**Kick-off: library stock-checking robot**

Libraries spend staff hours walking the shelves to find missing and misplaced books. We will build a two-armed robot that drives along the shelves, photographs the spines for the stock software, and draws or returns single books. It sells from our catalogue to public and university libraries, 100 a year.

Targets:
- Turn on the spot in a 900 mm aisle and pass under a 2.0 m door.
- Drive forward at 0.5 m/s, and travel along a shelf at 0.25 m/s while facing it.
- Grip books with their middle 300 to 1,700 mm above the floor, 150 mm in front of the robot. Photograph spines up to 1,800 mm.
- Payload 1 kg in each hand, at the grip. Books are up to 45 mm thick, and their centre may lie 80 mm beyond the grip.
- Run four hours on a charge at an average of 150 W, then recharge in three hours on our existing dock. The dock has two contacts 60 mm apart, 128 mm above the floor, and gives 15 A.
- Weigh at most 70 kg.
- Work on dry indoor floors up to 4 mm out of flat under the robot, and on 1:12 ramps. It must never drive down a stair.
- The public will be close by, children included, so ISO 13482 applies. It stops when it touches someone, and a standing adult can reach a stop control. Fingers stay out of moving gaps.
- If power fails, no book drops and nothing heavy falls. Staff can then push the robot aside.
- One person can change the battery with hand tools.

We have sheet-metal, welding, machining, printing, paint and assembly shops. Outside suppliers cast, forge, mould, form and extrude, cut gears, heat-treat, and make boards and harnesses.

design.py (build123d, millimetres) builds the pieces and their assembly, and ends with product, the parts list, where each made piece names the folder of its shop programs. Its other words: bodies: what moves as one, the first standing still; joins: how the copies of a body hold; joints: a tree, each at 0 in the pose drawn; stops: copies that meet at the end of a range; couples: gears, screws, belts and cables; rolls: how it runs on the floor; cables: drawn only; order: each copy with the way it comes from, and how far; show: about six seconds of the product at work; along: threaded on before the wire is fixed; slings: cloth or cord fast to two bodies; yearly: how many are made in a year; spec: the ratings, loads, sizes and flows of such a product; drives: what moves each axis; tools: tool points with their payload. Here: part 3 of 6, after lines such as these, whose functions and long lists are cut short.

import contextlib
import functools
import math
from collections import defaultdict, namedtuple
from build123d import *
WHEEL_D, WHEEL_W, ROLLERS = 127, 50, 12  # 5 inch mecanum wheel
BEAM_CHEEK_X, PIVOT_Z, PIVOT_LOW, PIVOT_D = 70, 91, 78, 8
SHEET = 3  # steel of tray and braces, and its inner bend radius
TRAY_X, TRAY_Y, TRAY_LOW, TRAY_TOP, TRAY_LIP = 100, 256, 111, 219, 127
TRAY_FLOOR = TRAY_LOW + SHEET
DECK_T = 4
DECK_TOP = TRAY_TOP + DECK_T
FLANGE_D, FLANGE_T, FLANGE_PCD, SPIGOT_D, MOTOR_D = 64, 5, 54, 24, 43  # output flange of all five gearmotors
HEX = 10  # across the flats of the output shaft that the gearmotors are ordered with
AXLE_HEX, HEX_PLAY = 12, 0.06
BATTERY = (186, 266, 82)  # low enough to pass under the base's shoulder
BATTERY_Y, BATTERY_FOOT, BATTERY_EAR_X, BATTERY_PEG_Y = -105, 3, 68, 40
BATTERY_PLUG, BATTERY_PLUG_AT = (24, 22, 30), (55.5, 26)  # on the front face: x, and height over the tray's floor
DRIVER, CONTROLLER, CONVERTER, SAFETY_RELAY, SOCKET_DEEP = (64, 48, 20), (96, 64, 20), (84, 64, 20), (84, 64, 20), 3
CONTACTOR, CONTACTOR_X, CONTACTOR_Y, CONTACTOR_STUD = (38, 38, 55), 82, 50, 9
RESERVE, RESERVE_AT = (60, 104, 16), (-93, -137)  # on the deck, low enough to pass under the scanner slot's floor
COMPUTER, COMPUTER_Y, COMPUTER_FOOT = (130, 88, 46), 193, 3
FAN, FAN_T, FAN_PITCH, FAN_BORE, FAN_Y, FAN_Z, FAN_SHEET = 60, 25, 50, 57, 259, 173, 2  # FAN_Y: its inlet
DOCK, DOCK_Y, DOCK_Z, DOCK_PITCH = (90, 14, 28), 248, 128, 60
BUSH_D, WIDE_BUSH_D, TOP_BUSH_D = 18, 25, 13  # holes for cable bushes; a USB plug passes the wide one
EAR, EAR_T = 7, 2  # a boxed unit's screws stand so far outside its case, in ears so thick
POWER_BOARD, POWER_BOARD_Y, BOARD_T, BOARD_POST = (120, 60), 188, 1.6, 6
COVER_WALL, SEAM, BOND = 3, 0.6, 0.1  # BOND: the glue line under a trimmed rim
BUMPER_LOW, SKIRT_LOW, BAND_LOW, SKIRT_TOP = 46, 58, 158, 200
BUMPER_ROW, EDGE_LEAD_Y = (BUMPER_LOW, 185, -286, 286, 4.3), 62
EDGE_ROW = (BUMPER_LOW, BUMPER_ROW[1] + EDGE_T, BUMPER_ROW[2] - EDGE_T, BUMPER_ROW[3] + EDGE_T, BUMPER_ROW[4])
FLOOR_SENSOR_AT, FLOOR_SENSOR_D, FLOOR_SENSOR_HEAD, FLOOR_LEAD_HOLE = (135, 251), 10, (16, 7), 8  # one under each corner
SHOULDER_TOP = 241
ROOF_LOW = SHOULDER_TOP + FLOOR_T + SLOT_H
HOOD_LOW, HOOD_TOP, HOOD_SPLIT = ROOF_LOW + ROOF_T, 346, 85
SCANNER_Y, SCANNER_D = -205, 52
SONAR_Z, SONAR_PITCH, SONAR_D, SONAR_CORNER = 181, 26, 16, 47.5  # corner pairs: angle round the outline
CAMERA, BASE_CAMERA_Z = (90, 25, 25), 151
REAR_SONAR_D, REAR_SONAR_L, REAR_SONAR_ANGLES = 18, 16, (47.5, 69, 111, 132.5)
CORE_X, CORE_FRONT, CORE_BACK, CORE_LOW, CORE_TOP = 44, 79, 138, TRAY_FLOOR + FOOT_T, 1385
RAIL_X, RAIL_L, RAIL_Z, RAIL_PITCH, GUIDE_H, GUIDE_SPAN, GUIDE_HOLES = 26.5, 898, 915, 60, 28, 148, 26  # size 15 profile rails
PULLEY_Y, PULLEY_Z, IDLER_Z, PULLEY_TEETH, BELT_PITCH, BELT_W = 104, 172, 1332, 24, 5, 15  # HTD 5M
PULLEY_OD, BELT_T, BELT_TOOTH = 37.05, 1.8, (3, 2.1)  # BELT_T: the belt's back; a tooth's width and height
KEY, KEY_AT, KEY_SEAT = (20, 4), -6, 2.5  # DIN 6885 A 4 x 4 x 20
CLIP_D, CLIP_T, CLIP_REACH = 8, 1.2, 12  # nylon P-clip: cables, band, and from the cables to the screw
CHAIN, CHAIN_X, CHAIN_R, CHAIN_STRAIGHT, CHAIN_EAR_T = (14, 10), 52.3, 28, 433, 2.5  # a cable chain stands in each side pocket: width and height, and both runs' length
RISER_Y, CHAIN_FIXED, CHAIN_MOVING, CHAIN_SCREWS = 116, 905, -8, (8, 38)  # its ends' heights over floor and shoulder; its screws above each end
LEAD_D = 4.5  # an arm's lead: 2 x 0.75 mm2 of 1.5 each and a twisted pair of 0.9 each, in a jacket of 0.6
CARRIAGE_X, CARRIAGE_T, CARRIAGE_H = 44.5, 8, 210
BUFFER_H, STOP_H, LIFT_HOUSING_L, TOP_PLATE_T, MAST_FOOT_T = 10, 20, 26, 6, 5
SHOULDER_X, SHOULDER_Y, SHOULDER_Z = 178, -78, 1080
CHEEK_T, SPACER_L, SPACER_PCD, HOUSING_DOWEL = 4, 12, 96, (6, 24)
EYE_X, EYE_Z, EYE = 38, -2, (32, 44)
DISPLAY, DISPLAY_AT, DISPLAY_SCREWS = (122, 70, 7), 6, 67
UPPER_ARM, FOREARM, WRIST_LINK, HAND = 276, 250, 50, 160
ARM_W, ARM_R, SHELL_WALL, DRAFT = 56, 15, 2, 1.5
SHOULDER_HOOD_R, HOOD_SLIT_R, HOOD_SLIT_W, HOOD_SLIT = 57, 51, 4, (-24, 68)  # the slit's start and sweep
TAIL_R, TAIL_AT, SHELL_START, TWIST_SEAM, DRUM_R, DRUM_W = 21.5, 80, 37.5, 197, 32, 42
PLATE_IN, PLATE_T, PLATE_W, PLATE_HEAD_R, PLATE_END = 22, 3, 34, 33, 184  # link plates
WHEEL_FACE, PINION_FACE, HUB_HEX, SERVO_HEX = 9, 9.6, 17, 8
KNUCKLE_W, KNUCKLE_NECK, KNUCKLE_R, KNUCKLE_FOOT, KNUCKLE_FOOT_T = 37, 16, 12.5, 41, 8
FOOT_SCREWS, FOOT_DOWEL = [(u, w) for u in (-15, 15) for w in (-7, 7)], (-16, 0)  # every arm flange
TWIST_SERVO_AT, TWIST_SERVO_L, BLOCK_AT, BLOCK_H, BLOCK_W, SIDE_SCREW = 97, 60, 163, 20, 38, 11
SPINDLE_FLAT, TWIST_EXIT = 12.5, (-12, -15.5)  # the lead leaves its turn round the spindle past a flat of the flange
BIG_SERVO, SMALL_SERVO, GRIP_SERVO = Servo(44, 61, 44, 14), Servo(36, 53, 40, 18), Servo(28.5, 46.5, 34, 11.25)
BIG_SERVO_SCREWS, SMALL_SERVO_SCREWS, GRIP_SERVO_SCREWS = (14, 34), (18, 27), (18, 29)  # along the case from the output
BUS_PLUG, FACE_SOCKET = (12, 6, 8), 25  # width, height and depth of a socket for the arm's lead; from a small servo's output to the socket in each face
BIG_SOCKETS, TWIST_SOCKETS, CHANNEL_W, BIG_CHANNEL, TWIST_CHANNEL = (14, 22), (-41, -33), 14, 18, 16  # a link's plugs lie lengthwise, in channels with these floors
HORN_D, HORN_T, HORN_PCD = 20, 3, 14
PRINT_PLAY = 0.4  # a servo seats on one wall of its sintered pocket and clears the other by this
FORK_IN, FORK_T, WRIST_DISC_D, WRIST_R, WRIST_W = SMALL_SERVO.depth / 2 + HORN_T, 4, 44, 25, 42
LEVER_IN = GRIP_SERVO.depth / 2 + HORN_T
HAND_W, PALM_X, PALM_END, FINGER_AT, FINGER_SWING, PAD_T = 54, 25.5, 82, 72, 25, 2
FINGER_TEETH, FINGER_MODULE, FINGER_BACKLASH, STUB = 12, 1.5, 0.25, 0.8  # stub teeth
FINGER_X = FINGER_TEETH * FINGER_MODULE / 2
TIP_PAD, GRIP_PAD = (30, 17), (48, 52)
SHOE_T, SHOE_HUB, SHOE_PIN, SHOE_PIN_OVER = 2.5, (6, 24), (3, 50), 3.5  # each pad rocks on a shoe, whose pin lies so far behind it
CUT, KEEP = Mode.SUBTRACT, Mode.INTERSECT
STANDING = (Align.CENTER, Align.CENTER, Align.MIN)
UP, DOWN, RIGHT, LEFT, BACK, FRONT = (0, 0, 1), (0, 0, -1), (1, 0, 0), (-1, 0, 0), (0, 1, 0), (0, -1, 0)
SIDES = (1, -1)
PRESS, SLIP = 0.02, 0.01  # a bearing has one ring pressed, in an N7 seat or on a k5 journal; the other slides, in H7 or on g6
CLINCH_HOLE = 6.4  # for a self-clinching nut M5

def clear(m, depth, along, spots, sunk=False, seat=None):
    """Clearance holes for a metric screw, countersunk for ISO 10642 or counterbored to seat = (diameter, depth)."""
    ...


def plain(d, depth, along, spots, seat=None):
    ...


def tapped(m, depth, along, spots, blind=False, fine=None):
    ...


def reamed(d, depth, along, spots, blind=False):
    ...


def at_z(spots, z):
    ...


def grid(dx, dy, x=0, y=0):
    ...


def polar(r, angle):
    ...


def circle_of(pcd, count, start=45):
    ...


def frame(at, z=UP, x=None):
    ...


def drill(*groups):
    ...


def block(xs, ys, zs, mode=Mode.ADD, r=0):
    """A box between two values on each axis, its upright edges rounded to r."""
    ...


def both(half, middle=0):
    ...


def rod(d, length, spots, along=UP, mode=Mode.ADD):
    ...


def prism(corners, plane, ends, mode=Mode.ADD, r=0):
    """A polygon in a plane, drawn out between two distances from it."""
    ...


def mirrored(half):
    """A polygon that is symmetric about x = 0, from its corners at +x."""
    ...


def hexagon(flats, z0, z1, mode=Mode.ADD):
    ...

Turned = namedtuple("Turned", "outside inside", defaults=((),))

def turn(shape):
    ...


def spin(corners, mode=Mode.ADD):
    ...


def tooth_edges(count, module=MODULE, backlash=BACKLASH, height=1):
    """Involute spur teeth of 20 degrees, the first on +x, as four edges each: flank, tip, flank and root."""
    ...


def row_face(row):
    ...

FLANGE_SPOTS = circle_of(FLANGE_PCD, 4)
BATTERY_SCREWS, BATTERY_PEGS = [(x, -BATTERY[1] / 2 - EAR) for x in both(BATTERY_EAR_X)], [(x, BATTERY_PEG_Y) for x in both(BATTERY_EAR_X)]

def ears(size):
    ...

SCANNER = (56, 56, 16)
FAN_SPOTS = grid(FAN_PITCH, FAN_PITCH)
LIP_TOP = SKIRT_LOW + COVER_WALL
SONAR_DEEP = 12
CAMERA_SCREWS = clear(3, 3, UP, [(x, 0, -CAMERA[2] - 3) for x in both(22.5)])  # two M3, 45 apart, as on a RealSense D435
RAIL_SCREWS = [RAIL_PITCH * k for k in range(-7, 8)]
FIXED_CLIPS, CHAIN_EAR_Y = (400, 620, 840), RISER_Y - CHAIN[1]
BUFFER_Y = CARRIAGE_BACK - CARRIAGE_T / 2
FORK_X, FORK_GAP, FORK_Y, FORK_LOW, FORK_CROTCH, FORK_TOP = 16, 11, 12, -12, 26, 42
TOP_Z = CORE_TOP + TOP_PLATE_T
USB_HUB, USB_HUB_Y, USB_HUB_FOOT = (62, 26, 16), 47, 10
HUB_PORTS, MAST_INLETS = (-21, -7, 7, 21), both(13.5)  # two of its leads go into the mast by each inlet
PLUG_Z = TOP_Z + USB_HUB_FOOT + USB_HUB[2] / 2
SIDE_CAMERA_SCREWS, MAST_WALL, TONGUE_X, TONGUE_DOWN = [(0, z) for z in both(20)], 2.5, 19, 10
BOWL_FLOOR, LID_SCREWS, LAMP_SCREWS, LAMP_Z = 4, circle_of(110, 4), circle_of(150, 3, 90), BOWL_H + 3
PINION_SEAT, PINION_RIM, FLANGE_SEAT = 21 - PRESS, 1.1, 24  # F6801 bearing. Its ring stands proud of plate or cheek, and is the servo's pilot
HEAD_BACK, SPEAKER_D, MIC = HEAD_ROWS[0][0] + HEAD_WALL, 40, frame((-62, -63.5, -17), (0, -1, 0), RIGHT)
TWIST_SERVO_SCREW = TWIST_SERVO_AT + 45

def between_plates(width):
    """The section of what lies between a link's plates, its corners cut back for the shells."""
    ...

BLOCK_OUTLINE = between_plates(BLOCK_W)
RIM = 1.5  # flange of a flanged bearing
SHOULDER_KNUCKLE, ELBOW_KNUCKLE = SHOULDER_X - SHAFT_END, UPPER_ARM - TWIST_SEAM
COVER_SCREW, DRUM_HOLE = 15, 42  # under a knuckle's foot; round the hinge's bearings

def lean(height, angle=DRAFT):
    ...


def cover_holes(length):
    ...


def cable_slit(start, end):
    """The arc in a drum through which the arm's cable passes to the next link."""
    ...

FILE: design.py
def make_shoulder_cover():
    """+x is up when the arm hangs."""
    end = SHOULDER_KNUCKLE + 1.5

    def outline(inset):
        with BuildSketch(Plane.XZ) as shape:
            Circle(DRUM_R - inset)
            Circle(SHOULDER_HOOD_R - inset)
            Polygon((0, 0), polar(90, -33 + inset * 3), (90, end), (inset - 28, end), (inset - 28, 0), align=None, mode=KEEP)
            Circle(DRUM_R - inset)
            with Locations((0, end / 2)):
                Rectangle(56 - 2 * inset, end)
        return shape.sketch

    with BuildPart() as cover:
        extrude(outline(0), amount=DRUM_W / 2, both=True)
        rod(74, 6, [(0, 0, end - 6)])  # collar at the dome
        extrude(outline(2), amount=KNUCKLE_W / 2 + 0.2, both=True, mode=CUT)
        rod(68, 3.5, [(0, 0, end - 3.5)], mode=CUT)
        rod(DRUM_HOLE, DRUM_W, [(0, -DRUM_W / 2, 0)], BACK, CUT)
        cable_slit(-160, -36)
        with BuildSketch(Plane.XZ):  # the slit in the hood, over each disc
            SlotArc(CenterArc((0, 0), HOOD_SLIT_R, *HOOD_SLIT, mode=Mode.PRIVATE), HOOD_SLIT_W)
        extrude(amount=DRUM_W, both=True, mode=CUT)
        drill(*cover_holes(SHOULDER_KNUCKLE))
    return cover.part


def make_elbow_cover():
    """The forearm folds into the scoop at +x."""
    end = ELBOW_KNUCKLE

    def body(inset):
        with BuildPart() as solid:
            with BuildSketch(Plane.XY.offset(49)):
                RectangleRounded(ARM_W - 2 * inset, ARM_W - 2 * inset, ARM_R - inset)
            extrude(amount=end - 49)
            block(both(ARM_W / 2 - inset), both(KNUCKLE_W / 2 + 0.2 if inset else DRUM_W / 2), (0, 49), r=6 - inset)
            prism([(10.2 - inset, 0), (10.2 - inset, 51.5 + inset * 0.4), (40, 81.3 + inset * 1.4), (40, 0)], Plane.XZ, both(30), CUT)
            for side in SIDES:
                prism([(-3 - 2.5 * inset, 48), (40, 88.5 + 2.4 * inset), (40, 48)], Plane.XZ, (side * (DRUM_W / 2 - inset), side * 30), CUT)  # room for the gear cover
                if inset:
                    block(both(8), (side * (KNUCKLE_W / 2 + 0.2), side * 30), (0, end - 9), CUT)
                    block(both(22), (side * (KNUCKLE_W / 2 + 0.2), side * 30), (0, 51), CUT)
            half = KNUCKLE_W / 2 + 0.2 if inset else DRUM_W / 2
            rod(2 * (DRUM_R - inset), 2 * half, [(0, -half, 0)], BACK)
        return solid.part

    with BuildPart() as cover:
        add(body(0))
        add(body(1.8), mode=CUT)
        rod(DRUM_HOLE, DRUM_W, [(0, -DRUM_W / 2, 0)], BACK, CUT)
        cable_slit(-130, 20)
        drill(*ELBOW_COVER_HOLES)
    return cover.part


ELBOW_COVER_HOLES = [clear(3, (ARM_W - KNUCKLE_W) / 2, (0, -side, 0), [(0, side * ARM_W / 2, ELBOW_KNUCKLE - COVER_SCREW)], seat=(6.2, 5)) for side in SIDES]

# ================================================================ wrist and hand
WRIST_TOP = FOREARM - TWIST_SEAM
WRIST_FLANGE = [(w, -u) for u, w in FOOT_SCREWS]
WRIST_HOLES = {"flange": clear(4, WRIST_TOP + WRIST_W / 2, UP, at_z(WRIST_FLANGE, -WRIST_W / 2), seat=(7.4, WRIST_TOP + WRIST_W / 2 - KNUCKLE_FOOT_T)),
               "servo": clear(2.5, 10, LEFT, [(SMALL_SERVO.w / 2 + 10, y, z) for y in both(SIDE_SCREW) for z in SMALL_SERVO_SCREWS], seat=(5.2, 7))}


SERVO_FAR, CORNER_SOCKET = SMALL_SERVO.length - SMALL_SERVO.nose, 5


def wrist_form():
    half = FORK_IN - 0.5
    with BuildPart() as form:
        for z, x, y, r in ((0, WRIST_W, 2 * half, 0.5), (24, WRIST_W, 2 * half, 4), (42, ARM_W, ARM_W, WRIST_R), (WRIST_TOP, ARM_W, ARM_W, WRIST_R)):
            with BuildSketch(Plane.XY.offset(z)):
                RectangleRounded(x, y, r)
        loft(ruled=True)
        rod(WRIST_W - 0.4, 2 * half - 0.2, [(0, 0.1 - half, 0)], BACK)
        rod(HORN_D + 1, 2 * half, [(0, -half, 0)], BACK, CUT)
    return form.part


POCKET_TOP, LID_X = SERVO_FAR + 8.5, SMALL_SERVO.w / 2 + 1


def pocket_outline(xs, top):
    """Round about the servo's nose, and square at its far end."""
    r = (xs[1] - xs[0]) / 2
    with BuildSketch() as outline:
        with Locations((xs[0] + r, -0.3)):
            Rectangle(2 * r, top + 0.3, align=(Align.CENTER, Align.MIN))
            Circle(r)
        fillet(outline.vertices().group_by(Axis.Y)[-1], 4)
    return outline.sketch


def lid_seat(play, mode):
    extrude(Plane.XZ.offset(-SMALL_SERVO.depth / 2) * pocket_outline(both(LID_X - play), POCKET_TOP - play), amount=10, dir=BACK, mode=mode)


def make_wrist_housing():
    """Origin on the pitch axis, which lies along y; the servo slides in from +y and seats on the wall at +x."""
    seat, clear_of, mouth = SMALL_SERVO.w / 2, -SMALL_SERVO.w / 2 - PRINT_PLAY, SMALL_SERVO.depth / 2
    x, y = TWIST_EXIT[1], -TWIST_EXIT[0]
    with BuildPart() as housing:
        add(wrist_form())
        extrude(Plane.XZ.offset(mouth + PRINT_PLAY) * pocket_outline((clear_of, seat), POCKET_TOP), amount=2 * mouth + PRINT_PLAY, dir=BACK, mode=CUT)
        prism([(seat, mouth - 2), (LID_X, mouth), (-LID_X, mouth), (clear_of, mouth - 2)], Plane.XY, (0, POCKET_TOP - 4), CUT)  # lead-in
        lid_seat(0, CUT)
        block(both(3.5, x), both(7, y - 2), (SERVO_FAR - CORNER_SOCKET, WRIST_TOP), CUT, 3)  # the lead's plug passes here
        drill(*WRIST_HOLES.values(), plain(4.4, 7, DOWN, [(FOOT_DOWEL[1], -FOOT_DOWEL[0], WRIST_TOP)]))
    return housing.part


def make_wrist_lid():
    """Closes the servo's pocket; the horn passes through it and the cross's arm lies over it."""
    with BuildPart() as lid:
        add(wrist_form())
        lid_seat(0.2, KEEP)
        block(both(BUS_PLUG[0] / 2 + 0.5), (0, 30), both(BUS_PLUG[1] / 2 + 0.5, FACE_SOCKET), CUT)  # the next lead's plug passes here
    return lid.part


HORN_SPOTS = circle_of(HORN_PCD, 4, 0)
FORK_OUT, CROSS_T, YAW_CHEEK_R, YAW_CHEEK_SCREWS = FORK_IN + FORK_T, 6, 18, both(20)
EYE_Y, EYE_ENDS, EYE_BORE = FORK_OUT + 3, (-15, -10.5), 5.5  # the lead clicks into this eye
CROSS_HOLES = {
    "disc": clear(2.5, FORK_T + 4, BACK, [(x, -FORK_OUT - 4, z) for x, z in HORN_SPOTS[::2]], seat=(5.2, 4)),
    "pitch": clear(2.5, FORK_T, FRONT, [(x, FORK_OUT, z) for x, z in HORN_SPOTS], sunk=True),
    **{side: plain(2.2, 11, (-side, 0, 0), [(side * FORK_IN, y, -WRIST_LINK / 2) for y in YAW_CHEEK_SCREWS]) for side in SIDES},
}
YAW_CHEEK_HOLES = {"cross": plain(3.2, FORK_T, DOWN, [(x, WRIST_LINK / 2, FORK_T) for x in YAW_CHEEK_SCREWS]), "horn": clear(2.5, FORK_T, DOWN, at_z(HORN_SPOTS, FORK_T), sunk=True)}


def make_wrist_cross():
    """A fork that pitches about y at the origin; it seats on its servo's horn and clears the idler. Two cheeks on its bridge make the yaw fork."""
    middle, tip = -WRIST_LINK / 2, WRIST_DISC_D / 2
    with BuildPart() as cross:
        block(both(FORK_IN), both(FORK_OUT), both(CROSS_T / 2, middle))
        for side in SIDES:
            inner = FORK_IN + PRINT_PLAY * (side < 0)
            prism(mirrored([(tip - 0.5, middle), (tip - 0.5, 0)]), Plane.XZ, (-side * inner, -side * FORK_OUT))
            rod(WRIST_DISC_D, FORK_OUT - inner + 4 * (side < 0), [(0, side * inner, 0)], (0, side, 0))
            prism([(side * inner, tip - 4), (side * (inner + 1.2), tip), (side * inner, tip)], Plane.YZ, both(tip - 4), CUT)  # lead-in for the horn
        fillet(cross.edges().group_by(Axis.Y)[0], 3)
        rod(EYE_BORE + 4, EYE_ENDS[1] - EYE_ENDS[0], [(0, EYE_Y, EYE_ENDS[0])])
        rod(EYE_BORE, EYE_ENDS[1] - EYE_ENDS[0], [(0, EYE_Y, EYE_ENDS[0])], mode=CUT)
        block(both(0.4 * LEAD_D), (EYE_Y, EYE_Y + EYE_BORE), EYE_ENDS, CUT)
        drill(*CROSS_HOLES.values())
    return cross.part


def make_yaw_cheek():
    """Origin on the yaw axis and on the horn's face; y points to the cross."""
    with BuildPart() as cheek:
        prism(mirrored([(YAW_CHEEK_R - 1.5, -6.5), (FORK_OUT, WRIST_LINK / 2 - CROSS_T), (FORK_OUT, (WRIST_LINK + CROSS_T) / 2)]), Plane.XY, (0, FORK_T), r=2)
        rod(2 * YAW_CHEEK_R, FORK_T, [(0, 0, 0)])
        drill(*YAW_CHEEK_HOLES.values())
    return cheek.part


PALM_HOLES = {"yaw": clear(2.5, HAND_W / 2, BACK, [(x, -HAND_W / 2, -along) for x in both(SIDE_SCREW) for along in SMALL_SERVO_SCREWS], seat=(5.2, (HAND_W - SMALL_SERVO.w) / 2 - 3)),
              "grip": clear(2.5, 4, LEFT, [(PALM_X + 0.75, y, along - FINGER_AT) for y in both(SIDE_SCREW) for along in GRIP_SERVO_SCREWS])}


def make_palm():
    """Origin on the yaw axis, which lies along x; the hand runs down -z. The yaw servo seats on the wall at -y, the gripper's on that at +x."""
    half, servo, mouth = HAND_W / 2, FINGER_X + GRIP_SERVO.w / 2, SMALL_SERVO.depth / 2
    seat, clear_of, floor = -SMALL_SERVO.w / 2, SMALL_SERVO.w / 2 + PRINT_PLAY, -SERVO_FAR - PRINT_PLAY
    with BuildPart() as palm:
        block(both(PALM_X), both(half), (-PALM_END, -28), r=3)
        prism(mirrored([(half, -28), (half, -22), (22, -13)]), Plane.YZ, both(mouth))
        for side in SIDES:  # on each face a raised plate with a round boss, and a hole at each of its corners
            block((side * PALM_X, side * (PALM_X + 0.75)), both(18), (-60, -37))
            rod(14, 4, [(side * PALM_X, 0, -53)], (side, 0, 0))
            rod(4, 1.5, [(side * PALM_X, y, z) for y, z in grid(43, 20, y=-43)], (-side, 0, 0), CUT)
        block(both(mouth + PRINT_PLAY), (seat, clear_of), (floor, 0), CUT)
        prism([(seat, -15), (seat - 0.8, -13), (clear_of + 0.8, -13), (clear_of, -15)], Plane.YZ, both(mouth), CUT)  # lead-in
        block((servo - GRIP_SERVO.w - PRINT_PLAY, servo), both(GRIP_SERVO.depth / 2 + PRINT_PLAY), (-PALM_END, -36.5), CUT)
        block((-servo, -8), both(half - 3), (-PALM_END, -38), CUT)
        prism(mirrored([(servo + 1, -PALM_END), (servo, 3 - PALM_END), (servo, 13 - FINGER_AT)]), Plane.XZ, both(LEVER_IN + FORK_T + PRINT_PLAY), CUT)
        for x, z, open_above in ((0, -SMALL_SERVO_SCREWS[0], 5), (FINGER_X, FACE_SOCKET - FINGER_AT, 0)):  # the plugs of the gripper's lead pass here
            low, high = both(BUS_PLUG[1] / 2 + 0.5, z)
            block(both(BUS_PLUG[0] / 2 + 0.5, x), (-half, 0), (low, high + open_above), CUT)
        drill(*PALM_HOLES.values(), plain(4.2, HAND_W, BACK, [(-FINGER_X, -half, -FINGER_AT)]))
    return palm.part


FINGER_L = HAND - FINGER_AT
FINGER_ROOT, FINGER_TIP = (PALM_X - FINGER_X, -13), (PAD_T - FINGER_X + 5, -FINGER_L)  # ends of the outer face
LEVER_SCREWS, LEVER_END = [(5, -24.5), (4, -33.5)], [(0, -37.5), (8, -37.5)]
SHOE_BACK = PAD_T + SHOE_T - FINGER_X
SHOE_AT = SHOE_BACK + SHOE_PIN_OVER, 0, GRIP_PAD[0] / 2 - FINGER_L
FINGER_HOLES = [plain(2.2, 11, (0, -side, 0), [(x, side * LEVER_IN, z) for x, z in LEVER_SCREWS]) for side in SIDES]


def make_finger():
    """Origin on the pivot, which lies along y; the outer face is at +x, and a lever lies in a rebate on each side. The shoe rocks from the flat at the tip to the slope above it."""
    (x, z), hub = LEVER_END[1], SHOE_HUB[0] / 2 + PRINT_PLAY
    ridge = SHOE_BACK, SHOE_AT[2] + lean(SHOE_PIN_OVER, FINGER_SWING / 2)
    heel, ceiling = tuple(Vector(ridge) + Vector(polar(GRIP_PAD[0] / 2 + 1.3, 90 - FINGER_SWING)))[:2], z - 0.7
    with BuildPart() as finger:
        prism([FINGER_ROOT, (FINGER_ROOT[0] - 1.7, FINGER_ROOT[1]), (11.5, -19), (-3, -24), (-3, ceiling), (3, ceiling), heel, ridge, (SHOE_BACK, -FINGER_L), FINGER_TIP], Plane.XZ, both(HAND_W / 2))
        fillet(finger.edges().sort_by_distance((ridge[0], 0, ridge[1]))[0], 5)
        for side in SIDES:
            prism([(-10, 0), (-10, ceiling), (x + 0.3, ceiling), (FINGER_X + 1.5, 0)], Plane.XZ, (side * LEVER_IN, side * HAND_W), CUT)
        rod(2 * hub, SHOE_HUB[1] + 2 * PRINT_PLAY, [(SHOE_AT[0], -SHOE_HUB[1] / 2 - PRINT_PLAY, SHOE_AT[2])], BACK, CUT)
        prism([(SHOE_AT[0] + u, SHOE_AT[2] + v) for u, v in ((1.3, 3), (-4, 5.6), (-4, 0.1 - hub), (0, 0.1 - hub))], Plane.XZ, both(SHOE_HUB[1] / 2 + PRINT_PLAY), CUT)
        drill(*FINGER_HOLES, plain(SHOE_PIN[0] + 0.2, HAND_W, BACK, [(SHOE_AT[0], -HAND_W / 2, SHOE_AT[2])]))
    return finger.part

def make_grip_shoe():
    """Origin on its pin, which lies along y behind the pad's middle, so that the pad lies flat on a book of any thickness."""
    with BuildPart() as shoe:
        with BuildSketch(Plane.YZ.offset(-SHOE_PIN_OVER)):
            RectangleRounded(*GRIP_PAD[::-1], 4)
        extrude(amount=-SHOE_T)
        block((-SHOE_PIN_OVER, 0), both(SHOE_HUB[1] / 2), both(SHOE_HUB[0] / 2))
        rod(*SHOE_HUB, [(0, -SHOE_HUB[1] / 2, 0)], BACK)
        drill(plain(SHOE_PIN[0] + 0.3, SHOE_HUB[1], BACK, [(0, -SHOE_HUB[1] / 2, 0)]))
    return shoe.part


# Finger levers: origin on the pivot, in the middle of the thickness; the teeth at -x mesh with those of the other finger's lever.
LEVER_HOLES = plain(3.2, FORK_T, DOWN, at_z(LEVER_SCREWS, FORK_T / 2))
LEVER_HORN_HOLES = {side: clear(2.5, FORK_T, (0, 0, -side), at_z(HORN_SPOTS[1::2], side * FORK_T / 2), sunk=True) for side in SIDES}
LEVER_PIN_HOLE = reamed(4.1, FORK_T, DOWN, [(0, 0, FORK_T / 2)])


def lever_outline(driven, toothed=True):
    """The driven lever has three gaps between its teeth, the following one four."""
    turned, gaps = (0, 3) if driven else (-180 / FINGER_TEETH, 4)
    edges = [Rot(0, 0, turned) * edge for edge in tooth_edges(FINGER_TEETH, FINGER_MODULE, FINGER_BACKLASH, STUB)[18:17 + 4 * gaps]]
    start, end, tip = edges[0] @ 0, edges[-1] @ 1, FINGER_X + STUB * FINGER_MODULE
    with BuildSketch() as outline:
        with BuildLine():
            add(edges) if toothed else ThreePointArc(start, (-tip, 0), end)
            Polyline(end, *LEVER_END, (tip, 0))
            ThreePointArc((tip, 0), (0, tip), start)
        make_face()
    return outline.sketch


def lever(driven, *holes):
    with BuildPart() as piece:
        extrude(lever_outline(driven), amount=FORK_T / 2, both=True)
        drill(LEVER_HOLES, *holes)
    return piece.part


def make_driven_lever():
    return lever(True, *LEVER_HORN_HOLES.values())


def make_following_lever():
    return lever(False, LEVER_PIN_HOLE)


def make_grip_pad():
    with BuildPart() as pad:
        block(both(GRIP_PAD[0] / 2), both(GRIP_PAD[1] / 2), (0, PAD_T), r=4)
    return pad.part


def make_tip_pad():
    with BuildPart() as pad:
        block(both(TIP_PAD[0] / 2), both(TIP_PAD[1] / 2), (0, PAD_T), r=7)
    return pad.part


# ================================================================ bought parts
SCREW_HEADS = {  # diameter and height by thread
    "ISO4762": {2.5: (4.5, 2.5), 3: (5.5, 3), 4: (7, 4), 5: (8.5, 5), 6: (10, 6), 8: (13, 8)},
    "ISO7380": {2.5: (4.7, 1.4), 3: (5.7, 1.65), 4: (7.6, 2.2), 5: (9.5, 2.75)},
    "TAPPING": {2.2: (4.2, 1.83), 2.9: (5.5, 2.41), 3.5: (6.6, 2.9), 4.8: (9.1, 3.98)},
    "FLANGED": {5: (15, 2.75)},
}


def make_screw(standard, d, length):
    shank = [(0, -length), (0.38 * d, -length), (d / 2, 0.12 * d - length)]
    if standard == "ISO10642":
        head, top = [(d / 2, -0.62 * d), (1.12 * d, 0), (0, 0)], 0
    elif standard == "ISO4026":
        head, top = [(d / 2, 0), (0, 0)], 0
    else:
        across, top = SCREW_HEADS[standard][d]
        crown = [(0.5, 0.9), (0.45, 1)] if standard == "ISO4762" else [(0.5, 0.2), (0.4, 0.6), (0.22, 1)]
        head = [(d / 2, 0), (across / 2, 0), *[(r * across, z * top) for r, z in crown], (0, top)]
    with BuildPart() as screw:
        spin(shank + head)
        hexagon(0.58 * d, top - 0.4 * d, top, CUT)
    return screw.part


def make_nut(m, flats, height, collar=0):
    """ISO 4035, or ISO 7040 with its collar."""
    with BuildPart() as nut:
        hexagon(flats, 0, height)
        spin([(m / 2, 0), (flats / 2, 0), (0.6 * flats, 0.08 * flats), (0.6 * flats, height - 0.08 * flats), (flats / 2, height), (m / 2, height)], KEEP)
        if collar:
            spin([(m / 2, height), (0.47 * flats, height), (0.4 * flats, height + collar), (m / 2, height + collar)])
    return nut.part


def make_clinch_nut():
    with BuildPart() as nut:
        spin([(2.5, -0.9), (CLINCH_HOLE / 2, -0.9), (CLINCH_HOLE / 2, 0), (4.35, 0), (4.35, 2), (2.5, 2)])
    return nut.part


def make_pivot_screw():
    """ISO 7379 8 x 10, M6; z = 0 at the shoulder's end."""
    with BuildPart() as screw:
        spin([(0, -11), (2.4, -11), (3, -10.4), (3, -2.6), (2.3, -2.6), (2.3, 0), (PIVOT_D / 2, 0), (PIVOT_D / 2, 10), (6.5, 10), (6.5, 15), (6, 15.5), (0, 15.5)])
        hexagon(4, 12.2, 15.5, CUT)
    return screw.part


def make_pulley_key():
    with BuildPart() as key:
        with BuildSketch():
            SlotOverall(*KEY)
        extrude(amount=KEY[1])
        chamfer(key.edges().group_by(Axis.Z)[0] + key.edges().group_by(Axis.Z)[-1], 0.2)
    return key.part


CLIP_HOLE = plain(4.4, 2 * CLIP_T, DOWN, [(CLIP_REACH, 0, 2 * CLIP_T)])


def make_cable_clip():
    """Drawn shut; the cable runs along y."""
    r = CLIP_D / 2 + CLIP_T
    with BuildPart() as clip:
        block((0, CLIP_REACH + 5), both(5), (0, 2 * CLIP_T))
        fillet(clip.edges().filter_by(Axis.Z).group_by(Axis.X)[-1], 4)
        rod(2 * r - 0.1, 10, [(0, -5, r)], BACK)
        rod(CLIP_D, 10, [(0, -5, r)], BACK, CUT)
        drill(CLIP_HOLE)
    return clip.part


def make_pin(d, length, edge=None):
    with BuildPart() as pin:
        Cylinder(d / 2, length, align=STANDING)
        chamfer(pin.edges().filter_by(GeomType.CIRCLE), edge or d / 10)
    return pin.part


Standoff = namedtuple("Standoff", "m length flats stud")
STANDOFFS = {"Skirt post": Standoff(5, TRAY_LOW - LIP_TOP, 8, 0), "Shoulder post": Standoff(4, SHOULDER_TOP - COVER_WALL - DECK_TOP, 7, 8),
             "Hood post": Standoff(4, HOOD_TOP - COVER_WALL - DECK_TOP, 7, 8), "Board post": Standoff(3, BOARD_POST, 5.5, 6), "Housing spacer": Standoff(4, SPACER_L, 7, 6)}


def standoff_holes(post):
    depth = min(3 * post.m, post.length - 1)
    return [tapped(post.m, depth, DOWN, [(0, 0, post.length)]), *[tapped(post.m, depth, UP, [(0, 0, 0)])] * (not post.stud)]


def make_standoff(post):
    with BuildPart() as standoff:
        hexagon(post.flats, 0, post.length)
        if post.stud:
            rod(post.m, post.stud, [(0, 0, 0)], DOWN)
        drill(*standoff_holes(post))
    return standoff.part


def make_tube(bore, outside, length, flange=None):
    with BuildPart() as tube:
        rod(outside, length, [(0, 0, 0)])
        if flange:
            rod(*flange, [(0, 0, 0)])
        rod(bore, length, [(0, 0, 0)], mode=CUT)
    return tube.part


BUSHES = {"Cable bush": (BUSH_D, SHEET), "Long cable bush": (BUSH_D, DECK_T), "Wide cable bush": (WIDE_BUSH_D, DECK_T), "Core bush": (BUSH_D, 5), "Top bush": (TOP_BUSH_D, TOP_PLATE_T),
          "Shoulder bush": (BUSH_D, 14)}  # the hole and its length


def make_cable_bush(hole, length):
    return make_tube(hole - 3, hole + 2 * PRESS, length + 0.9, (hole + 3, 1))


Bearing = namedtuple("Bearing", "bore outside width flange rim", defaults=(0, 0))
BEARINGS = {"Wheel bearing": Bearing(15, 32, 9), "Lift bearing": Bearing(12, 28, 8), "Shoulder bearing": Bearing(40, 52, 7),
            "Hinge bearing": Bearing(25, 37, 7, 40, RIM), "Twist bearing": Bearing(20, 32, 7, 35, RIM), "Pinion bearing": Bearing(12, 21, 5, 23, PINION_RIM)}


def race(bearing):
    return round(bearing.bore + 0.32 * (bearing.outside - bearing.bore), 1)


def make_inner_ring(bearing):
    return make_tube(bearing.bore, race(bearing), bearing.width)


def make_outer_ring(bearing):
    """The seals lie a little under the faces; a flange is at z = 0."""
    with BuildPart() as ring:
        add(make_tube(race(bearing) + 0.5, bearing.outside, bearing.width, (bearing.flange, bearing.rim) if bearing.flange else None))
        rod(0.88 * bearing.outside, 0.3, [(0, 0, 0), (0, 0, bearing.width - 0.3)], mode=CUT)
    return ring.part


def make_circlip(groove_d, t, lug):
    """DIN 471."""
    with BuildPart() as clip:
        with BuildSketch():
            with Locations((0, 0.13 * lug)):
                Circle(groove_d / 2 + 0.52 * lug)
            with Locations((0, -groove_d / 2)):
                Rectangle(2.9 * lug, 2 * lug)
            Circle(groove_d / 2 + lug, mode=KEEP)
            Circle(groove_d / 2, mode=CUT)
            Rectangle(0.9 * lug, groove_d, align=(Align.CENTER, Align.MAX), mode=CUT)
        extrude(amount=t)
    return clip.part


ROLLER_D, ROLLER_L, WHEEL_HUB = 18, 52, (3, 17)


def mecanum_wheel(hand):
    """Twelve barrel rollers at 45 degrees between two plates; z = 0 in the middle."""
    pitch, half = (WHEEL_D - ROLLER_D) / 2, WHEEL_W / 2
    with BuildPart() as roller:
        with BuildSketch(Plane.XZ):
            with BuildLine():
                ThreePointArc((5.7, -ROLLER_L / 2), (ROLLER_D / 2, 0), (5.7, ROLLER_L / 2))
                Polyline((5.7, ROLLER_L / 2), (2, ROLLER_L / 2), (2, 32), (0, 32), (0, -32), (2, -32), (2, -ROLLER_L / 2), (5.7, -ROLLER_L / 2))
            make_face()
        revolve(axis=Axis.Z)
    with BuildPart() as wheel:
        spin([(23, -half), (61, -half), (61, 2 - half), (27, 2 - half), (27, half - 2), (61, half - 2), (61, half), (12, half), (12, WHEEL_HUB[1]), (0, WHEEL_HUB[1]),
              (0, WHEEL_HUB[0]), (9.5, WHEEL_HUB[0]), (9.5, WHEEL_HUB[0] + 1), (23, WHEEL_HUB[0] + 1)])
        hexagon(AXLE_HEX, *WHEEL_HUB, CUT)
        with PolarLocations(pitch, ROLLERS):
            add(roller.part, rotation=(45 * hand, 0, 0))
    return wheel.part


def make_left_mecanum_wheel():
    return mecanum_wheel(1)


def make_right_mecanum_wheel():
    return mecanum_wheel(-1)


WHEEL_MOTOR_L, LIFT_MOTOR_L = 81, 95
MOTOR_HOLES = clear(4, FLANGE_T, UP, at_z(FLANGE_SPOTS, -FLANGE_T))


def make_gearmotor(length, spigot):
    """From the flange's face at z = 0 back: planetary gearhead, brushless motor, brake, encoder with its socket."""
    with BuildPart() as motor:
        end = -FLANGE_T - length
        turn(Turned([(36, end, end + 12), (40, end + 12, end + 26), (MOTOR_D - 1, end + 26, -36), (MOTOR_D, -36, -FLANGE_T), (FLANGE_D, -FLANGE_T, 0), (spigot - 0.04, 0, 3)]))
        block((-19, -12), both(6), (end + 3, end + 9), CUT)
        drill(MOTOR_HOLES, plain(12.1, 13, DOWN, [(0, 0, 3)]), plain(16.1, 4, UP, [(0, 0, -10)]))
    return motor.part


def make_motor_shaft():
    with BuildPart() as shaft:
        rod(12, 13, [(0, 0, -10)])
        rod(16, 3.9, [(0, 0, -10)])
        hexagon(HEX - 0.04, 3, 13)
    return shaft.part


BIG_SERVO_HOLES = [tapped(3, 8, way, [(x, y, z) for x in BIG_SERVO_SCREWS for y in both(SIDE_SCREW)]) for way, z in ((DOWN, 0), (UP, -BIG_SERVO.depth))]


def make_big_servo():
    """Output along z from the face at z = 0, in a recess that takes the pinion's inner bearing as a pilot; the case runs along +x."""
    near, far, half = -BIG_SERVO.nose, BIG_SERVO.length - BIG_SERVO.nose, BIG_SERVO.w / 2
    with BuildPart() as servo:
        prism([(y, z - PLATE_IN) for y, z in between_plates(BIG_SERVO.w)], Plane.YZ, (near, far))
        for side in SIDES:
            prism([(near, side * 16), (near + 18, side * half), (near, side * half)], Plane.XY, (-BIG_SERVO.depth, 0), CUT)
            for xs in zip((near, far), BIG_SOCKETS):  # a channel from each end to a bus socket
                block(xs, (side * BIG_CHANNEL, side * half), both(CHANNEL_W / 2, -PLATE_IN), CUT)
        drill(*BIG_SERVO_HOLES, plain(12.1, 8, DOWN, [(0, 0, 0)], seat=(BEARINGS["Pinion bearing"].outside + 0.04, 1.2)))
    return servo.part


def make_big_servo_shaft():
    with BuildPart() as shaft:
        rod(12, 6.7, [(0, 0, -8)])
        hexagon(SERVO_HEX - 0.04, -1.3, 12)
    return shaft.part


TWIST_SERVO_HOLES = [tapped(3, 8, (0, -side, 0), [(u, side * PLATE_IN, TWIST_SERVO_SCREW - TWIST_SERVO_AT - TWIST_SERVO_L) for u in both(SIDE_SCREW)]) for side in SIDES]


def make_twist_servo():
    """Output along z from the face at z = 0."""
    with BuildPart() as servo:
        prism(BLOCK_OUTLINE, Plane.XY, (-TWIST_SERVO_L, 0))
        for side in SIDES:
            for zs in zip((-TWIST_SERVO_L, -3), TWIST_SOCKETS):  # a channel from each end to a bus socket
                block((side * TWIST_CHANNEL, side * BLOCK_W), both(CHANNEL_W / 2), zs, CUT)
        drill(*TWIST_SERVO_HOLES, plain(12.1, 10, DOWN, [(0, 0, 0)]))
    return servo.part


def make_twist_servo_shaft():
    with BuildPart() as shaft:
        rod(12, 10.5, [(0, 0, -10)])
        hexagon(HEX - 0.04, 0.5, 15)
    return shaft.part


HORN_SUNK = 2


def case_holes(size, screws):
    return [tapped(2.5, 6, (0, -side, 0), [(x, side * size.w / 2, z) for x in screws for z in both(SIDE_SCREW)]) for side in SIDES]


def horn_holes(face):
    return [tapped(2.5, HORN_T + HORN_SUNK, (0, 0, -side), at_z(HORN_SPOTS, side * face)) for side in SIDES]


SMALL_SERVO_HOLES, GRIP_SERVO_HOLES = case_holes(SMALL_SERVO, SMALL_SERVO_SCREWS), case_holes(GRIP_SERVO, GRIP_SERVO_SCREWS)


def both_faces(size):
    """A seat for a horn and a bus socket in each face."""
    half = size.depth / 2
    for side in SIDES:
        block(both(BUS_PLUG[1] / 2, FACE_SOCKET), both(BUS_PLUG[0] / 2), (side * half, side * (half - BUS_PLUG[2])), CUT)
        drill(plain(6.1, half, (0, 0, -side), [(0, 0, side * half)], seat=(HORN_D + 0.6, HORN_SUNK + 0.1)))


def make_small_servo():
    """Output along z through the middle of its round nose; the case runs along +x."""
    half = SMALL_SERVO.depth / 2
    with BuildPart() as servo:
        block((0, SERVO_FAR), both(SMALL_SERVO.w / 2), both(half))
        rod(SMALL_SERVO.w, SMALL_SERVO.depth, [(0, 0, -half)])
        both_faces(SMALL_SERVO)
        for side in SIDES:  # more sockets, in both sides and in the corners of the far end
            block(both(BUS_PLUG[1] / 2, SMALL_SERVO_SCREWS[0]), both(BUS_PLUG[2], side * SMALL_SERVO.w / 2), both(BUS_PLUG[0] / 2), CUT)
            block((SERVO_FAR - CORNER_SOCKET, SERVO_FAR), both(BUS_PLUG[1], side * SMALL_SERVO.w / 2), both(half), CUT)
        drill(*SMALL_SERVO_HOLES)
    return servo.part


def make_gripper_servo():
    with BuildPart() as servo:
        block((-GRIP_SERVO.nose, GRIP_SERVO.length - GRIP_SERVO.nose), both(GRIP_SERVO.w / 2), both(GRIP_SERVO.depth / 2), r=3)
        both_faces(GRIP_SERVO)
        drill(*GRIP_SERVO_HOLES)
    return servo.part


def make_servo_horns(face):
    with BuildPart() as horns:
        rod(6, 2 * face, [(0, 0, -face)])
        for side in SIDES:
            rod(HORN_D, HORN_T + HORN_SUNK, [(0, 0, side * face)], (0, 0, -side))
        drill(*horn_holes(face))
    return horns.part


# Size 15 profile rail and its block: the rail lies along x on z = 0.
RAIL_HOLES = clear(4, 15, DOWN, [(x, 0, 15) for x in RAIL_SCREWS], seat=(7.5, 5.3))
GUIDE_THREADS = tapped(4, 5, DOWN, at_z(grid(GUIDE_HOLES, GUIDE_HOLES), GUIDE_H))


def rail_section(play=0):
    return mirrored([(x + play, z) for x, z in ((7.5, 0), (7.5, 5), (5.5, 7), (5.5, 9.5), (7.5, 11.5), (7.5, 15 + play))])


def make_rail():
    with BuildPart() as rail:
        prism(rail_section(), Plane.YZ, both(RAIL_L / 2))
        drill(RAIL_HOLES)
    return rail.part


def make_guide_block():
    with BuildPart() as guide:
        block(both(19.7), both(17), (4.3, GUIDE_H))
        block(both(30.7), both(16.5), (4.3, GUIDE_H - 1))  # end caps with their wipers
        prism(rail_section(0.05), Plane.YZ, both(31), CUT)
        drill(GUIDE_THREADS)
    return guide.part


PULLEY_FACE, PULLEY_HUB = BELT_W + 2, 6
SET_SCREW = tapped(4, 6, LEFT, [(13.5, 0, -13)])  # over the key


def toothed_wheel():
    rod(PULLEY_OD, PULLEY_FACE, [(0, 0, -PULLEY_FACE / 2)])
    rod(3.2, PULLEY_FACE, at_z(circle_of(PULLEY_OD - 1.1, PULLEY_TEETH, 0), -PULLEY_FACE / 2), mode=CUT)
    rod(42, 1.5, [(0, 0, PULLEY_FACE / 2), (0, 0, -PULLEY_FACE / 2 - 1.5)])


def make_drive_pulley():
    with BuildPart() as pulley:
        toothed_wheel()
        rod(27, PULLEY_HUB, [(0, 0, -PULLEY_FACE / 2 - 1.5)], DOWN)
        drill(plain(12 + PRESS, 40, UP, [(0, 0, -20)]), SET_SCREW)
        block((0, 7.8), both(KEY[1] / 2), both(20), CUT)
    return pulley.part


def make_idler_pulley():
    with BuildPart() as idler:
        toothed_wheel()
        rod(12, 2 * FORK_GAP - 0.2, [(0, 0, 0.1 - FORK_GAP)])
        drill(plain(8.04, 40, UP, [(0, 0, -20)]))
    return idler.part


def make_lift_belt():
    with BuildPart() as belt:
        with BuildSketch():
            SlotCenterToCenter(IDLER_Z - PULLEY_Z, PULLEY_OD + 2 * BELT_T)
            SlotCenterToCenter(IDLER_Z - PULLEY_Z, PULLEY_OD, mode=CUT)
        extrude(amount=BELT_W / 2, both=True)
    return belt.part


CHAIN_LOOP = (CHAIN_FIXED + SHOULDER_Z + CHAIN_MOVING + CHAIN_STRAIGHT) / 2 - SHOULDER_Z  # its middle, over the shoulder
CHAIN_Y, CHAIN_WALL = RISER_Y - CHAIN_R, 1.2
CHAIN_EARS = {"base": (CORE_X, CHAIN_EAR_Y, CHAIN_FIXED - SHOULDER_Z, 1), "lift": (CARRIAGE_X + CHEEK_T, BUFFER_Y, CHAIN_MOVING, -1)}  # face, screws, the end's height, and its run


def chain_holes(side, end):
    x, y, z, _ = CHAIN_EARS[end]
    return clear(3, CHAIN_EAR_T, (-side, 0, 0), [(side * (x + CHAIN_EAR_T), y, z + up) for up in CHAIN_SCREWS])


def make_cable_chain(side):
    """It stands as an arch, the rear run on the core and the front run on a cheek; z = 0 at the shoulder's height."""
    def arch(inset, mode):
        half = CHAIN[1] / 2 - inset
        with BuildSketch(Plane.YZ.offset(side * CHAIN_X)) as band:
            with Locations((CHAIN_Y, CHAIN_LOOP)):
                Circle(CHAIN_R + half)
                Circle(CHAIN_R - half, mode=CUT)
                Rectangle(4 * CHAIN_R, 2 * CHAIN_R, align=(Align.CENTER, Align.MAX), mode=CUT)
            for _, _, z, run in CHAIN_EARS.values():
                with Locations((CHAIN_Y + run * CHAIN_R, z)):
                    Rectangle(2 * half, CHAIN_LOOP - z, align=(Align.CENTER, Align.MIN))
        extrude(band.sketch, amount=CHAIN[0] / 2 - inset, both=True, mode=mode)

    with BuildPart() as chain:
        arch(0, Mode.ADD)
        for end, (x, y, z, run) in CHAIN_EARS.items():
            for up in CHAIN_SCREWS:
                block((side * x, side * (x + CHAIN_EAR_T)), (y - 4, CHAIN_Y + run * CHAIN_R - CHAIN[1] / 2 + 1), both(4, z + up))
            drill(chain_holes(side, end))
        arch(CHAIN_WALL, CUT)
    return chain.part


def make_buffer():
    with BuildPart() as buffer:
        spin([(0, -10), (2, -10), (2, 0), (5, 0), (5, BUFFER_H - 1), (4, BUFFER_H), (0, BUFFER_H)])
    return buffer.part


def make_rod(d, length):
    with BuildPart() as piece:
        Cylinder(d / 2, length, align=STANDING)
    return piece.part


def ear_holes(size):
    return clear(3, EAR_T, DOWN, at_z(ears(size), EAR_T))


def case(size, foot=0):
    """The case of a bought unit, with a mounting ear at each end."""
    block(both(size[0] / 2), both(size[1] / 2), (foot, foot + size[2]), r=3)
    for x, _ in ears(size):
        side = math.copysign(1, x)
        block((x - side * (EAR + 4), x + side * 5), both(6), (0, EAR_T))
        block((x - side * (EAR + 4), x - side * EAR), both(6), (0, foot + EAR_T))
    drill(ear_holes(size))


def sockets(size):
    return [(i * (size[0] / 2 - 12), j * (size[1] / 2 - 8)) for i in (1, 0, -1) for j in SIDES]


def make_unit(size):
    """A driver, controller or converter: cooling ribs between two rows of sockets."""
    with BuildPart() as unit:
        case(size)
        for x in range(8 - size[0] // 2, size[0] // 2 - 7, 6):
            block(both(1.5, x), both(size[1] / 2 - 15), (size[2] - 2, size[2]), CUT)
        for x, y in sockets(size):
            block(both(7, x), both(4, y), (size[2] - SOCKET_DEEP, size[2]), CUT)
    return unit.part


COMPUTER_TOP, COMPUTER_SOCKETS = COMPUTER_FOOT + COMPUTER[2], {(i, j): (i * (COMPUTER[0] / 2 - 10), 22 * j - 33) for i in SIDES for j in range(4)}


def make_computer():
    """Its fins run toward the fan, between two rows of sockets."""
    with BuildPart() as computer:
        case(COMPUTER, COMPUTER_FOOT)
        for x in range(-40, 41, 8):
            block(both(3, x), both(COMPUTER[1] / 2), (COMPUTER_TOP - 18, COMPUTER_TOP), CUT)
        for x, y in COMPUTER_SOCKETS.values():
            block(both(4, x), both(7, y), (COMPUTER_TOP - SOCKET_DEEP, COMPUTER_TOP), CUT)
    return computer.part


FAN_HUB = 26


def make_fan_frame():
    """It blows along z, from its inlet at z = 0."""
    with BuildPart() as body:
        rod(FAN, FAN_T, [(0, 0, 0)])
        for z in (0, FAN_T - 4):
            block(both(FAN / 2), both(FAN / 2), (z, z + 4), r=4)
        rod(FAN_BORE, FAN_T, [(0, 0, 0)], mode=CUT)
        rod(FAN_HUB, 3, [(0, 0, FAN_T - 3)])
        with Locations((0, 0, FAN_T - 1)), PolarLocations(0, 2, angular_range=180):
            Box(FAN - 2, 3, 2)
        drill(plain(4.3, FAN_T, UP, at_z(FAN_SPOTS, 0)))
    return body.part


def make_fan_rotor():
    with BuildPart() as rotor:
        rod(FAN_HUB, FAN_T - 5, [(0, 0, 2)])
        with Locations((0, 0, 11.5)), PolarLocations(19, 7):
            Box(15, 16, 1, rotation=(50, 0, 0))
    return rotor.part


CONTACTOR_TOP = CONTACTOR[2] + 8


def make_contactor():
    """The studs stand on top; coil and mirror contact have a socket in the side at +y."""
    with BuildPart() as contactor:
        case(CONTACTOR)
        rod(6, CONTACTOR_TOP - CONTACTOR[2], [(x, 0, CONTACTOR[2]) for x in both(CONTACTOR_STUD)])
        block(both(6), both(SOCKET_DEEP, CONTACTOR[1] / 2), both(4, 12), CUT)
    return contactor.part


BATTERY_HOLES = clear(5, BATTERY_FOOT, DOWN, at_z(BATTERY_SCREWS, BATTERY_FOOT))
BATTERY_SOCKET = frame((BATTERY_PLUG_AT[0], -BATTERY[1] / 2, BATTERY_PLUG_AT[1]), FRONT, RIGHT)
PLUG_NOSE = (20, 12, 10)


def make_battery():
    """It slides in on two runners, until the forks at its rear are under the pegs' heads; two screws hold its front."""
    half, peg = BATTERY[1] / 2, BATTERY_PEG_Y - BATTERY_Y
    with BuildPart() as battery:
        block(both(BATTERY[0] / 2), both(half), (BATTERY_FOOT, BATTERY_FOOT + BATTERY[2]), r=8)
        for x, y in BATTERY_SCREWS:
            block(both(7, x), (y - 6, peg + 6), (0, BATTERY_FOOT))
            block(both(10, x), (half, peg + 6), (BATTERY_FOOT, 9.7))
            rod(PIVOT_D + 0.4, 10, [(x, peg, 0)], mode=CUT)
            prism([(x + u, v) for u, v in mirrored([(PIVOT_D / 2 + 0.2, peg), (PIVOT_D / 2 + 1.5, peg + 6)])], Plane.XY, (0, 10), CUT)
        with Locations(BATTERY_SOCKET):
            Box(*PLUG_NOSE, align=(Align.CENTER, Align.CENTER, Align.MAX), mode=CUT)
        drill(BATTERY_HOLES)
    return battery.part


def make_battery_plug():
    with BuildPart() as plug:
        block(both(BATTERY_PLUG[0] / 2), both(BATTERY_PLUG[2] / 2), (0, BATTERY_PLUG[1]), r=3)
        block(both(PLUG_NOSE[0] / 2 + PRESS), both(PLUG_NOSE[1] / 2 + PRESS), (-PLUG_NOSE[2], 0))
    return plug.part


def make_reserve_battery():
    with BuildPart() as reserve:
        case(RESERVE)
    return reserve.part


def make_dock_contacts():
    with BuildPart() as dock:
        case(DOCK)
        rod(18, 37.5, [(x, 0, DOCK_Z - TRAY_FLOOR) for x in both(DOCK_PITCH / 2)], BACK)
    return dock.part


def make_scanner():
    with BuildPart() as scanner:
        case(SCANNER)
        rod(SCANNER_D, ROOF_LOW - DECK_TOP - 1, [(0, 0, 0)])
    return scanner.part


SONAR_HOLE = plain(2.4, BOARD_T, UP, [(0, 0, -SONAR_DEEP - BOARD_T)])


def make_sonar():
    """Sender and receiver on their board; z = 0 at their faces."""
    with BuildPart() as sonar:
        block(both(22.5), both(10), (-SONAR_DEEP - BOARD_T, -SONAR_DEEP))
        for x in both(SONAR_PITCH / 2):
            rod(SONAR_D, SONAR_DEEP, [(x, 0, -SONAR_DEEP)])
            rod(SONAR_D - 3, 1, [(x, 0, -1)], mode=CUT)
        drill(SONAR_HOLE)
    return sonar.part


def make_rear_sonar():
    """z = 0 under its bezel."""
    with BuildPart() as sonar:
        turn(Turned([(REAR_SONAR_D - 2 * BOND, -REAR_SONAR_L, 0), (REAR_SONAR_D + 4, 0, 1.5)]))
    return sonar.part


def make_floor_sensor():
    """z = 0 under the bumper; its window looks along +x and 30 degrees down, and sees the floor 70 further out."""
    across, high = FLOOR_SENSOR_HEAD
    with BuildPart() as sensor:
        turn(Turned([(across, -high, 0), (FLOOR_SENSOR_D - 2 * BOND, 0, SKIRT_LOW - BUMPER_LOW - 0.5)]))
        prism([(across / 2, -1), (across / 2 - lean(high - 1, 30), -high), (across / 2, -high)], Plane.XZ, both(across / 2), CUT)
    return sensor.part


def make_safety_edge():
    with BuildPart() as edge:
        extrude(row_face(EDGE_ROW), amount=SKIRT_LOW - BUMPER_LOW, dir=UP)
        chamfer(edge.edges().group_by(Axis.Z)[0] + edge.edges().group_by(Axis.Z)[-1], 1.5)
        extrude(row_face(BUMPER_ROW), amount=SKIRT_LOW - BUMPER_LOW, dir=UP, mode=CUT)
    return edge.part


CAMERA_THREADS = tapped(3, 4, UP, [(x, y, -CAMERA[2]) for x, y, _ in CAMERA_SCREWS.spots])
CAMERA_GLASS, CAMERA_EYES = (CAMERA[0] - 5, CAMERA[1] - 5), ((-32, 9), (-17, 7), (4, 11), (32, 7))


def make_depth_camera():
    with BuildPart() as camera:
        with BuildSketch():
            SlotOverall(*CAMERA[:2])
        extrude(amount=-CAMERA[2])
        with BuildSketch():
            SlotOverall(*CAMERA_GLASS)
        extrude(amount=-1, mode=CUT)
        for x, d in CAMERA_EYES:
            rod(d, 1, [(x, 0, -1)])
        drill(CAMERA_THREADS)
    return camera.part


def make_camera_glass():
    with BuildPart() as glass:
        with BuildSketch():
            SlotOverall(*CAMERA_GLASS)
            for x, d in CAMERA_EYES:
                with Locations((x, 0)):
                    Circle(d / 2, mode=CUT)
        extrude(amount=-1)
    return glass.part


SIDE_CAMERA_HOLES = clear(2.5, 12, DOWN, at_z(SIDE_CAMERA_SCREWS, 12), seat=(5.4, 12 - EAR_T))


def make_shelf_camera():
    with BuildPart() as camera:
        block(both(8), both(26), (0, 12), r=4)
        block(both(12), both(13), (0, 18), r=4)
        turn(Turned([(15, 18, 27), (21, 27, 48)], [(12, 18, 48)]))
        drill(SIDE_CAMERA_HOLES)
    return camera.part


def make_disc_camera():
    with BuildPart() as camera:
        rod(19.8, 30, [(0, 0, 0)])
        fillet(camera.edges().sort_by(Axis.Z)[-1], 6)
    return camera.part


LAMP_HOLES = plain(3.4, BOARD_T, DOWN, at_z(LAMP_SCREWS, BOARD_T))


def make_lamp_ring():
    with BuildPart() as lamp:
        add(make_tube(134, 170, BOARD_T))
        with PolarLocations(81, 24, 7.5):
            Box(5, 5, 2 * BOARD_T, align=STANDING)
        drill(LAMP_HOLES)
    return lamp.part


DISPLAY_HOLES = plain(3.4, 1.5, DOWN, [(x, 0, 1.5) for x in both(DISPLAY_SCREWS)])


def make_display():
    with BuildPart() as display:
        block(both(DISPLAY[0] / 2), both(DISPLAY[1] / 2), (0, DISPLAY[2]))
        block(both(DISPLAY_SCREWS + 4), both(6), (0, 1.5), r=2)
        drill(DISPLAY_HOLES)
    return display.part


def make_lit_pixels():
    # The part of the screen that is lit as an eye
    with BuildPart() as pixels:
        with BuildSketch():
            Ellipse(EYE[0] / 2, EYE[1] / 2)
        extrude(amount=0.3)
    return pixels.part


def make_speaker():
    with BuildPart() as speaker:
        spin([(0, 2), (SPEAKER_D / 2 - 2, 0), (SPEAKER_D / 2, 0), (SPEAKER_D / 2, 3), (10, 6), (10, 10), (0, 10)])
    return speaker.part


USB_SHELL = (12, 4.5, 10)  # USB type A
SMALL_SHELL, SMALL_PLUG = (8.3, 2.5, 6.5), (12, 6.5, 20)  # USB type C, and its moulded body
HUB_SOCKET_PLACES = [frame((x, USB_HUB[1] / 2, PLUG_Z - TOP_Z), BACK, RIGHT) for x in HUB_PORTS]


def make_usb_hub():
    """The computer's lead plugs into its end; its supply and three ports look to the mast."""
    with BuildPart() as hub:
        case(USB_HUB, USB_HUB_FOOT)
        block((-USB_HUB[0] / 2, USB_SHELL[2] - USB_HUB[0] / 2), both(USB_SHELL[0] / 2), both(USB_SHELL[1] / 2, PLUG_Z - TOP_Z), CUT)
        with Locations(*HUB_SOCKET_PLACES):
            Box(*SMALL_SHELL, align=(Align.CENTER, Align.CENTER, Align.MAX), mode=CUT)
    return hub.part


def make_mast_plug():
    with BuildPart() as plug:
        block(both(SMALL_SHELL[0] / 2 + PRESS), both(SMALL_SHELL[1] / 2 + PRESS), (-SMALL_SHELL[2], 0))
        block(both(SMALL_PLUG[0] / 2), both(SMALL_PLUG[1] / 2), (0, SMALL_PLUG[2]), r=2)
    return plug.part


def make_usb_plug():
    with BuildPart() as plug:
        block(both(USB_SHELL[0] / 2 + PRESS), both(USB_SHELL[1] / 2 + PRESS), (-USB_SHELL[2], 0))
        block(both(7.5), both(4), (0, 42), r=2)
        block(both(7.5), (-4, 14), (30, 44), r=2)
    return plug.part


# Panel switches: z = 0 on the panel's face. Stop buttons for a 22.3 hole, the others for a 16.2 hole.
def make_stop_button():
    with BuildPart() as body:
        turn(Turned([(22, -13, 0), (29.5, 0, 11)]))
    return body.part


def make_stop_mushroom():
    with BuildPart() as mushroom:
        rod(40, 19, [(0, 0, 20)])
        fillet(mushroom.edges().sort_by(Axis.Z)[-1], 9)
        rod(18, 9, [(0, 0, 11)])
    return mushroom.part


def make_stop_contacts():
    with BuildPart() as contacts:
        block(both(14.75), both(14.75), (-19, -13), r=2)
        for x in both(5):
            block(both(4.85, x), both(19), (-47, -19))
    return contacts.part


def make_power_button():
    with BuildPart() as button:
        turn(Turned([(14, -28, -15), (16, -15, 0), (18, 0, 2)]))
        spin([(6, 1), (6.3, 1), (6.3, 2), (6, 2)], CUT)
    return button.part


def make_release_switch():
    with BuildPart() as switch:
        add(make_power_button())
        block(both(2.5), both(8), (2, 13), r=2)
    return switch.part


# ================================================================ putting it together
# Every metric screw on the running gear, the lift and the arms goes in with medium threadlocker, which the joins leave out
# The open gears are greased with a lithium grease.
# Service: with its two screws slackened the fascia slides off forward, and the battery, unplugged and its two screws out, follows. The rear hood lifts off the fuses;
# the skirt drops 46 and bares the drivers' sockets. Column sides and face come off for belt and cable chains, head and upper chest for the hub board, the visor
# for the display, a link's shells for its leads.
PLACES, BODIES = defaultdict(list), defaultdict(list)
JOINS, JOINTS, COUPLES, DRIVES, STOPS, TOOLS, ROLLING, SLINGS, CABLES = [], [], [], [], [], [], [], [], []
BENCHES = [[]]  # the order of assembly, and above it the groups that are being built aside
SCREWS = {}
CAP, BUTTON, SUNK, TAPPING, FLANGED, GRUB = "ISO4762", "ISO7380", "ISO10642", "TAPPING", "FLANGED", "ISO4026"
SCREW_NAMES = {CAP: "Cap screw M", BUTTON: "Button screw M", SUNK: "Countersunk screw M", TAPPING: "Tapping screw ", FLANGED: "Flange screw M", GRUB: "Set screw M"}


def numbers(vector):
    return [round(v, 5) for v in vector]
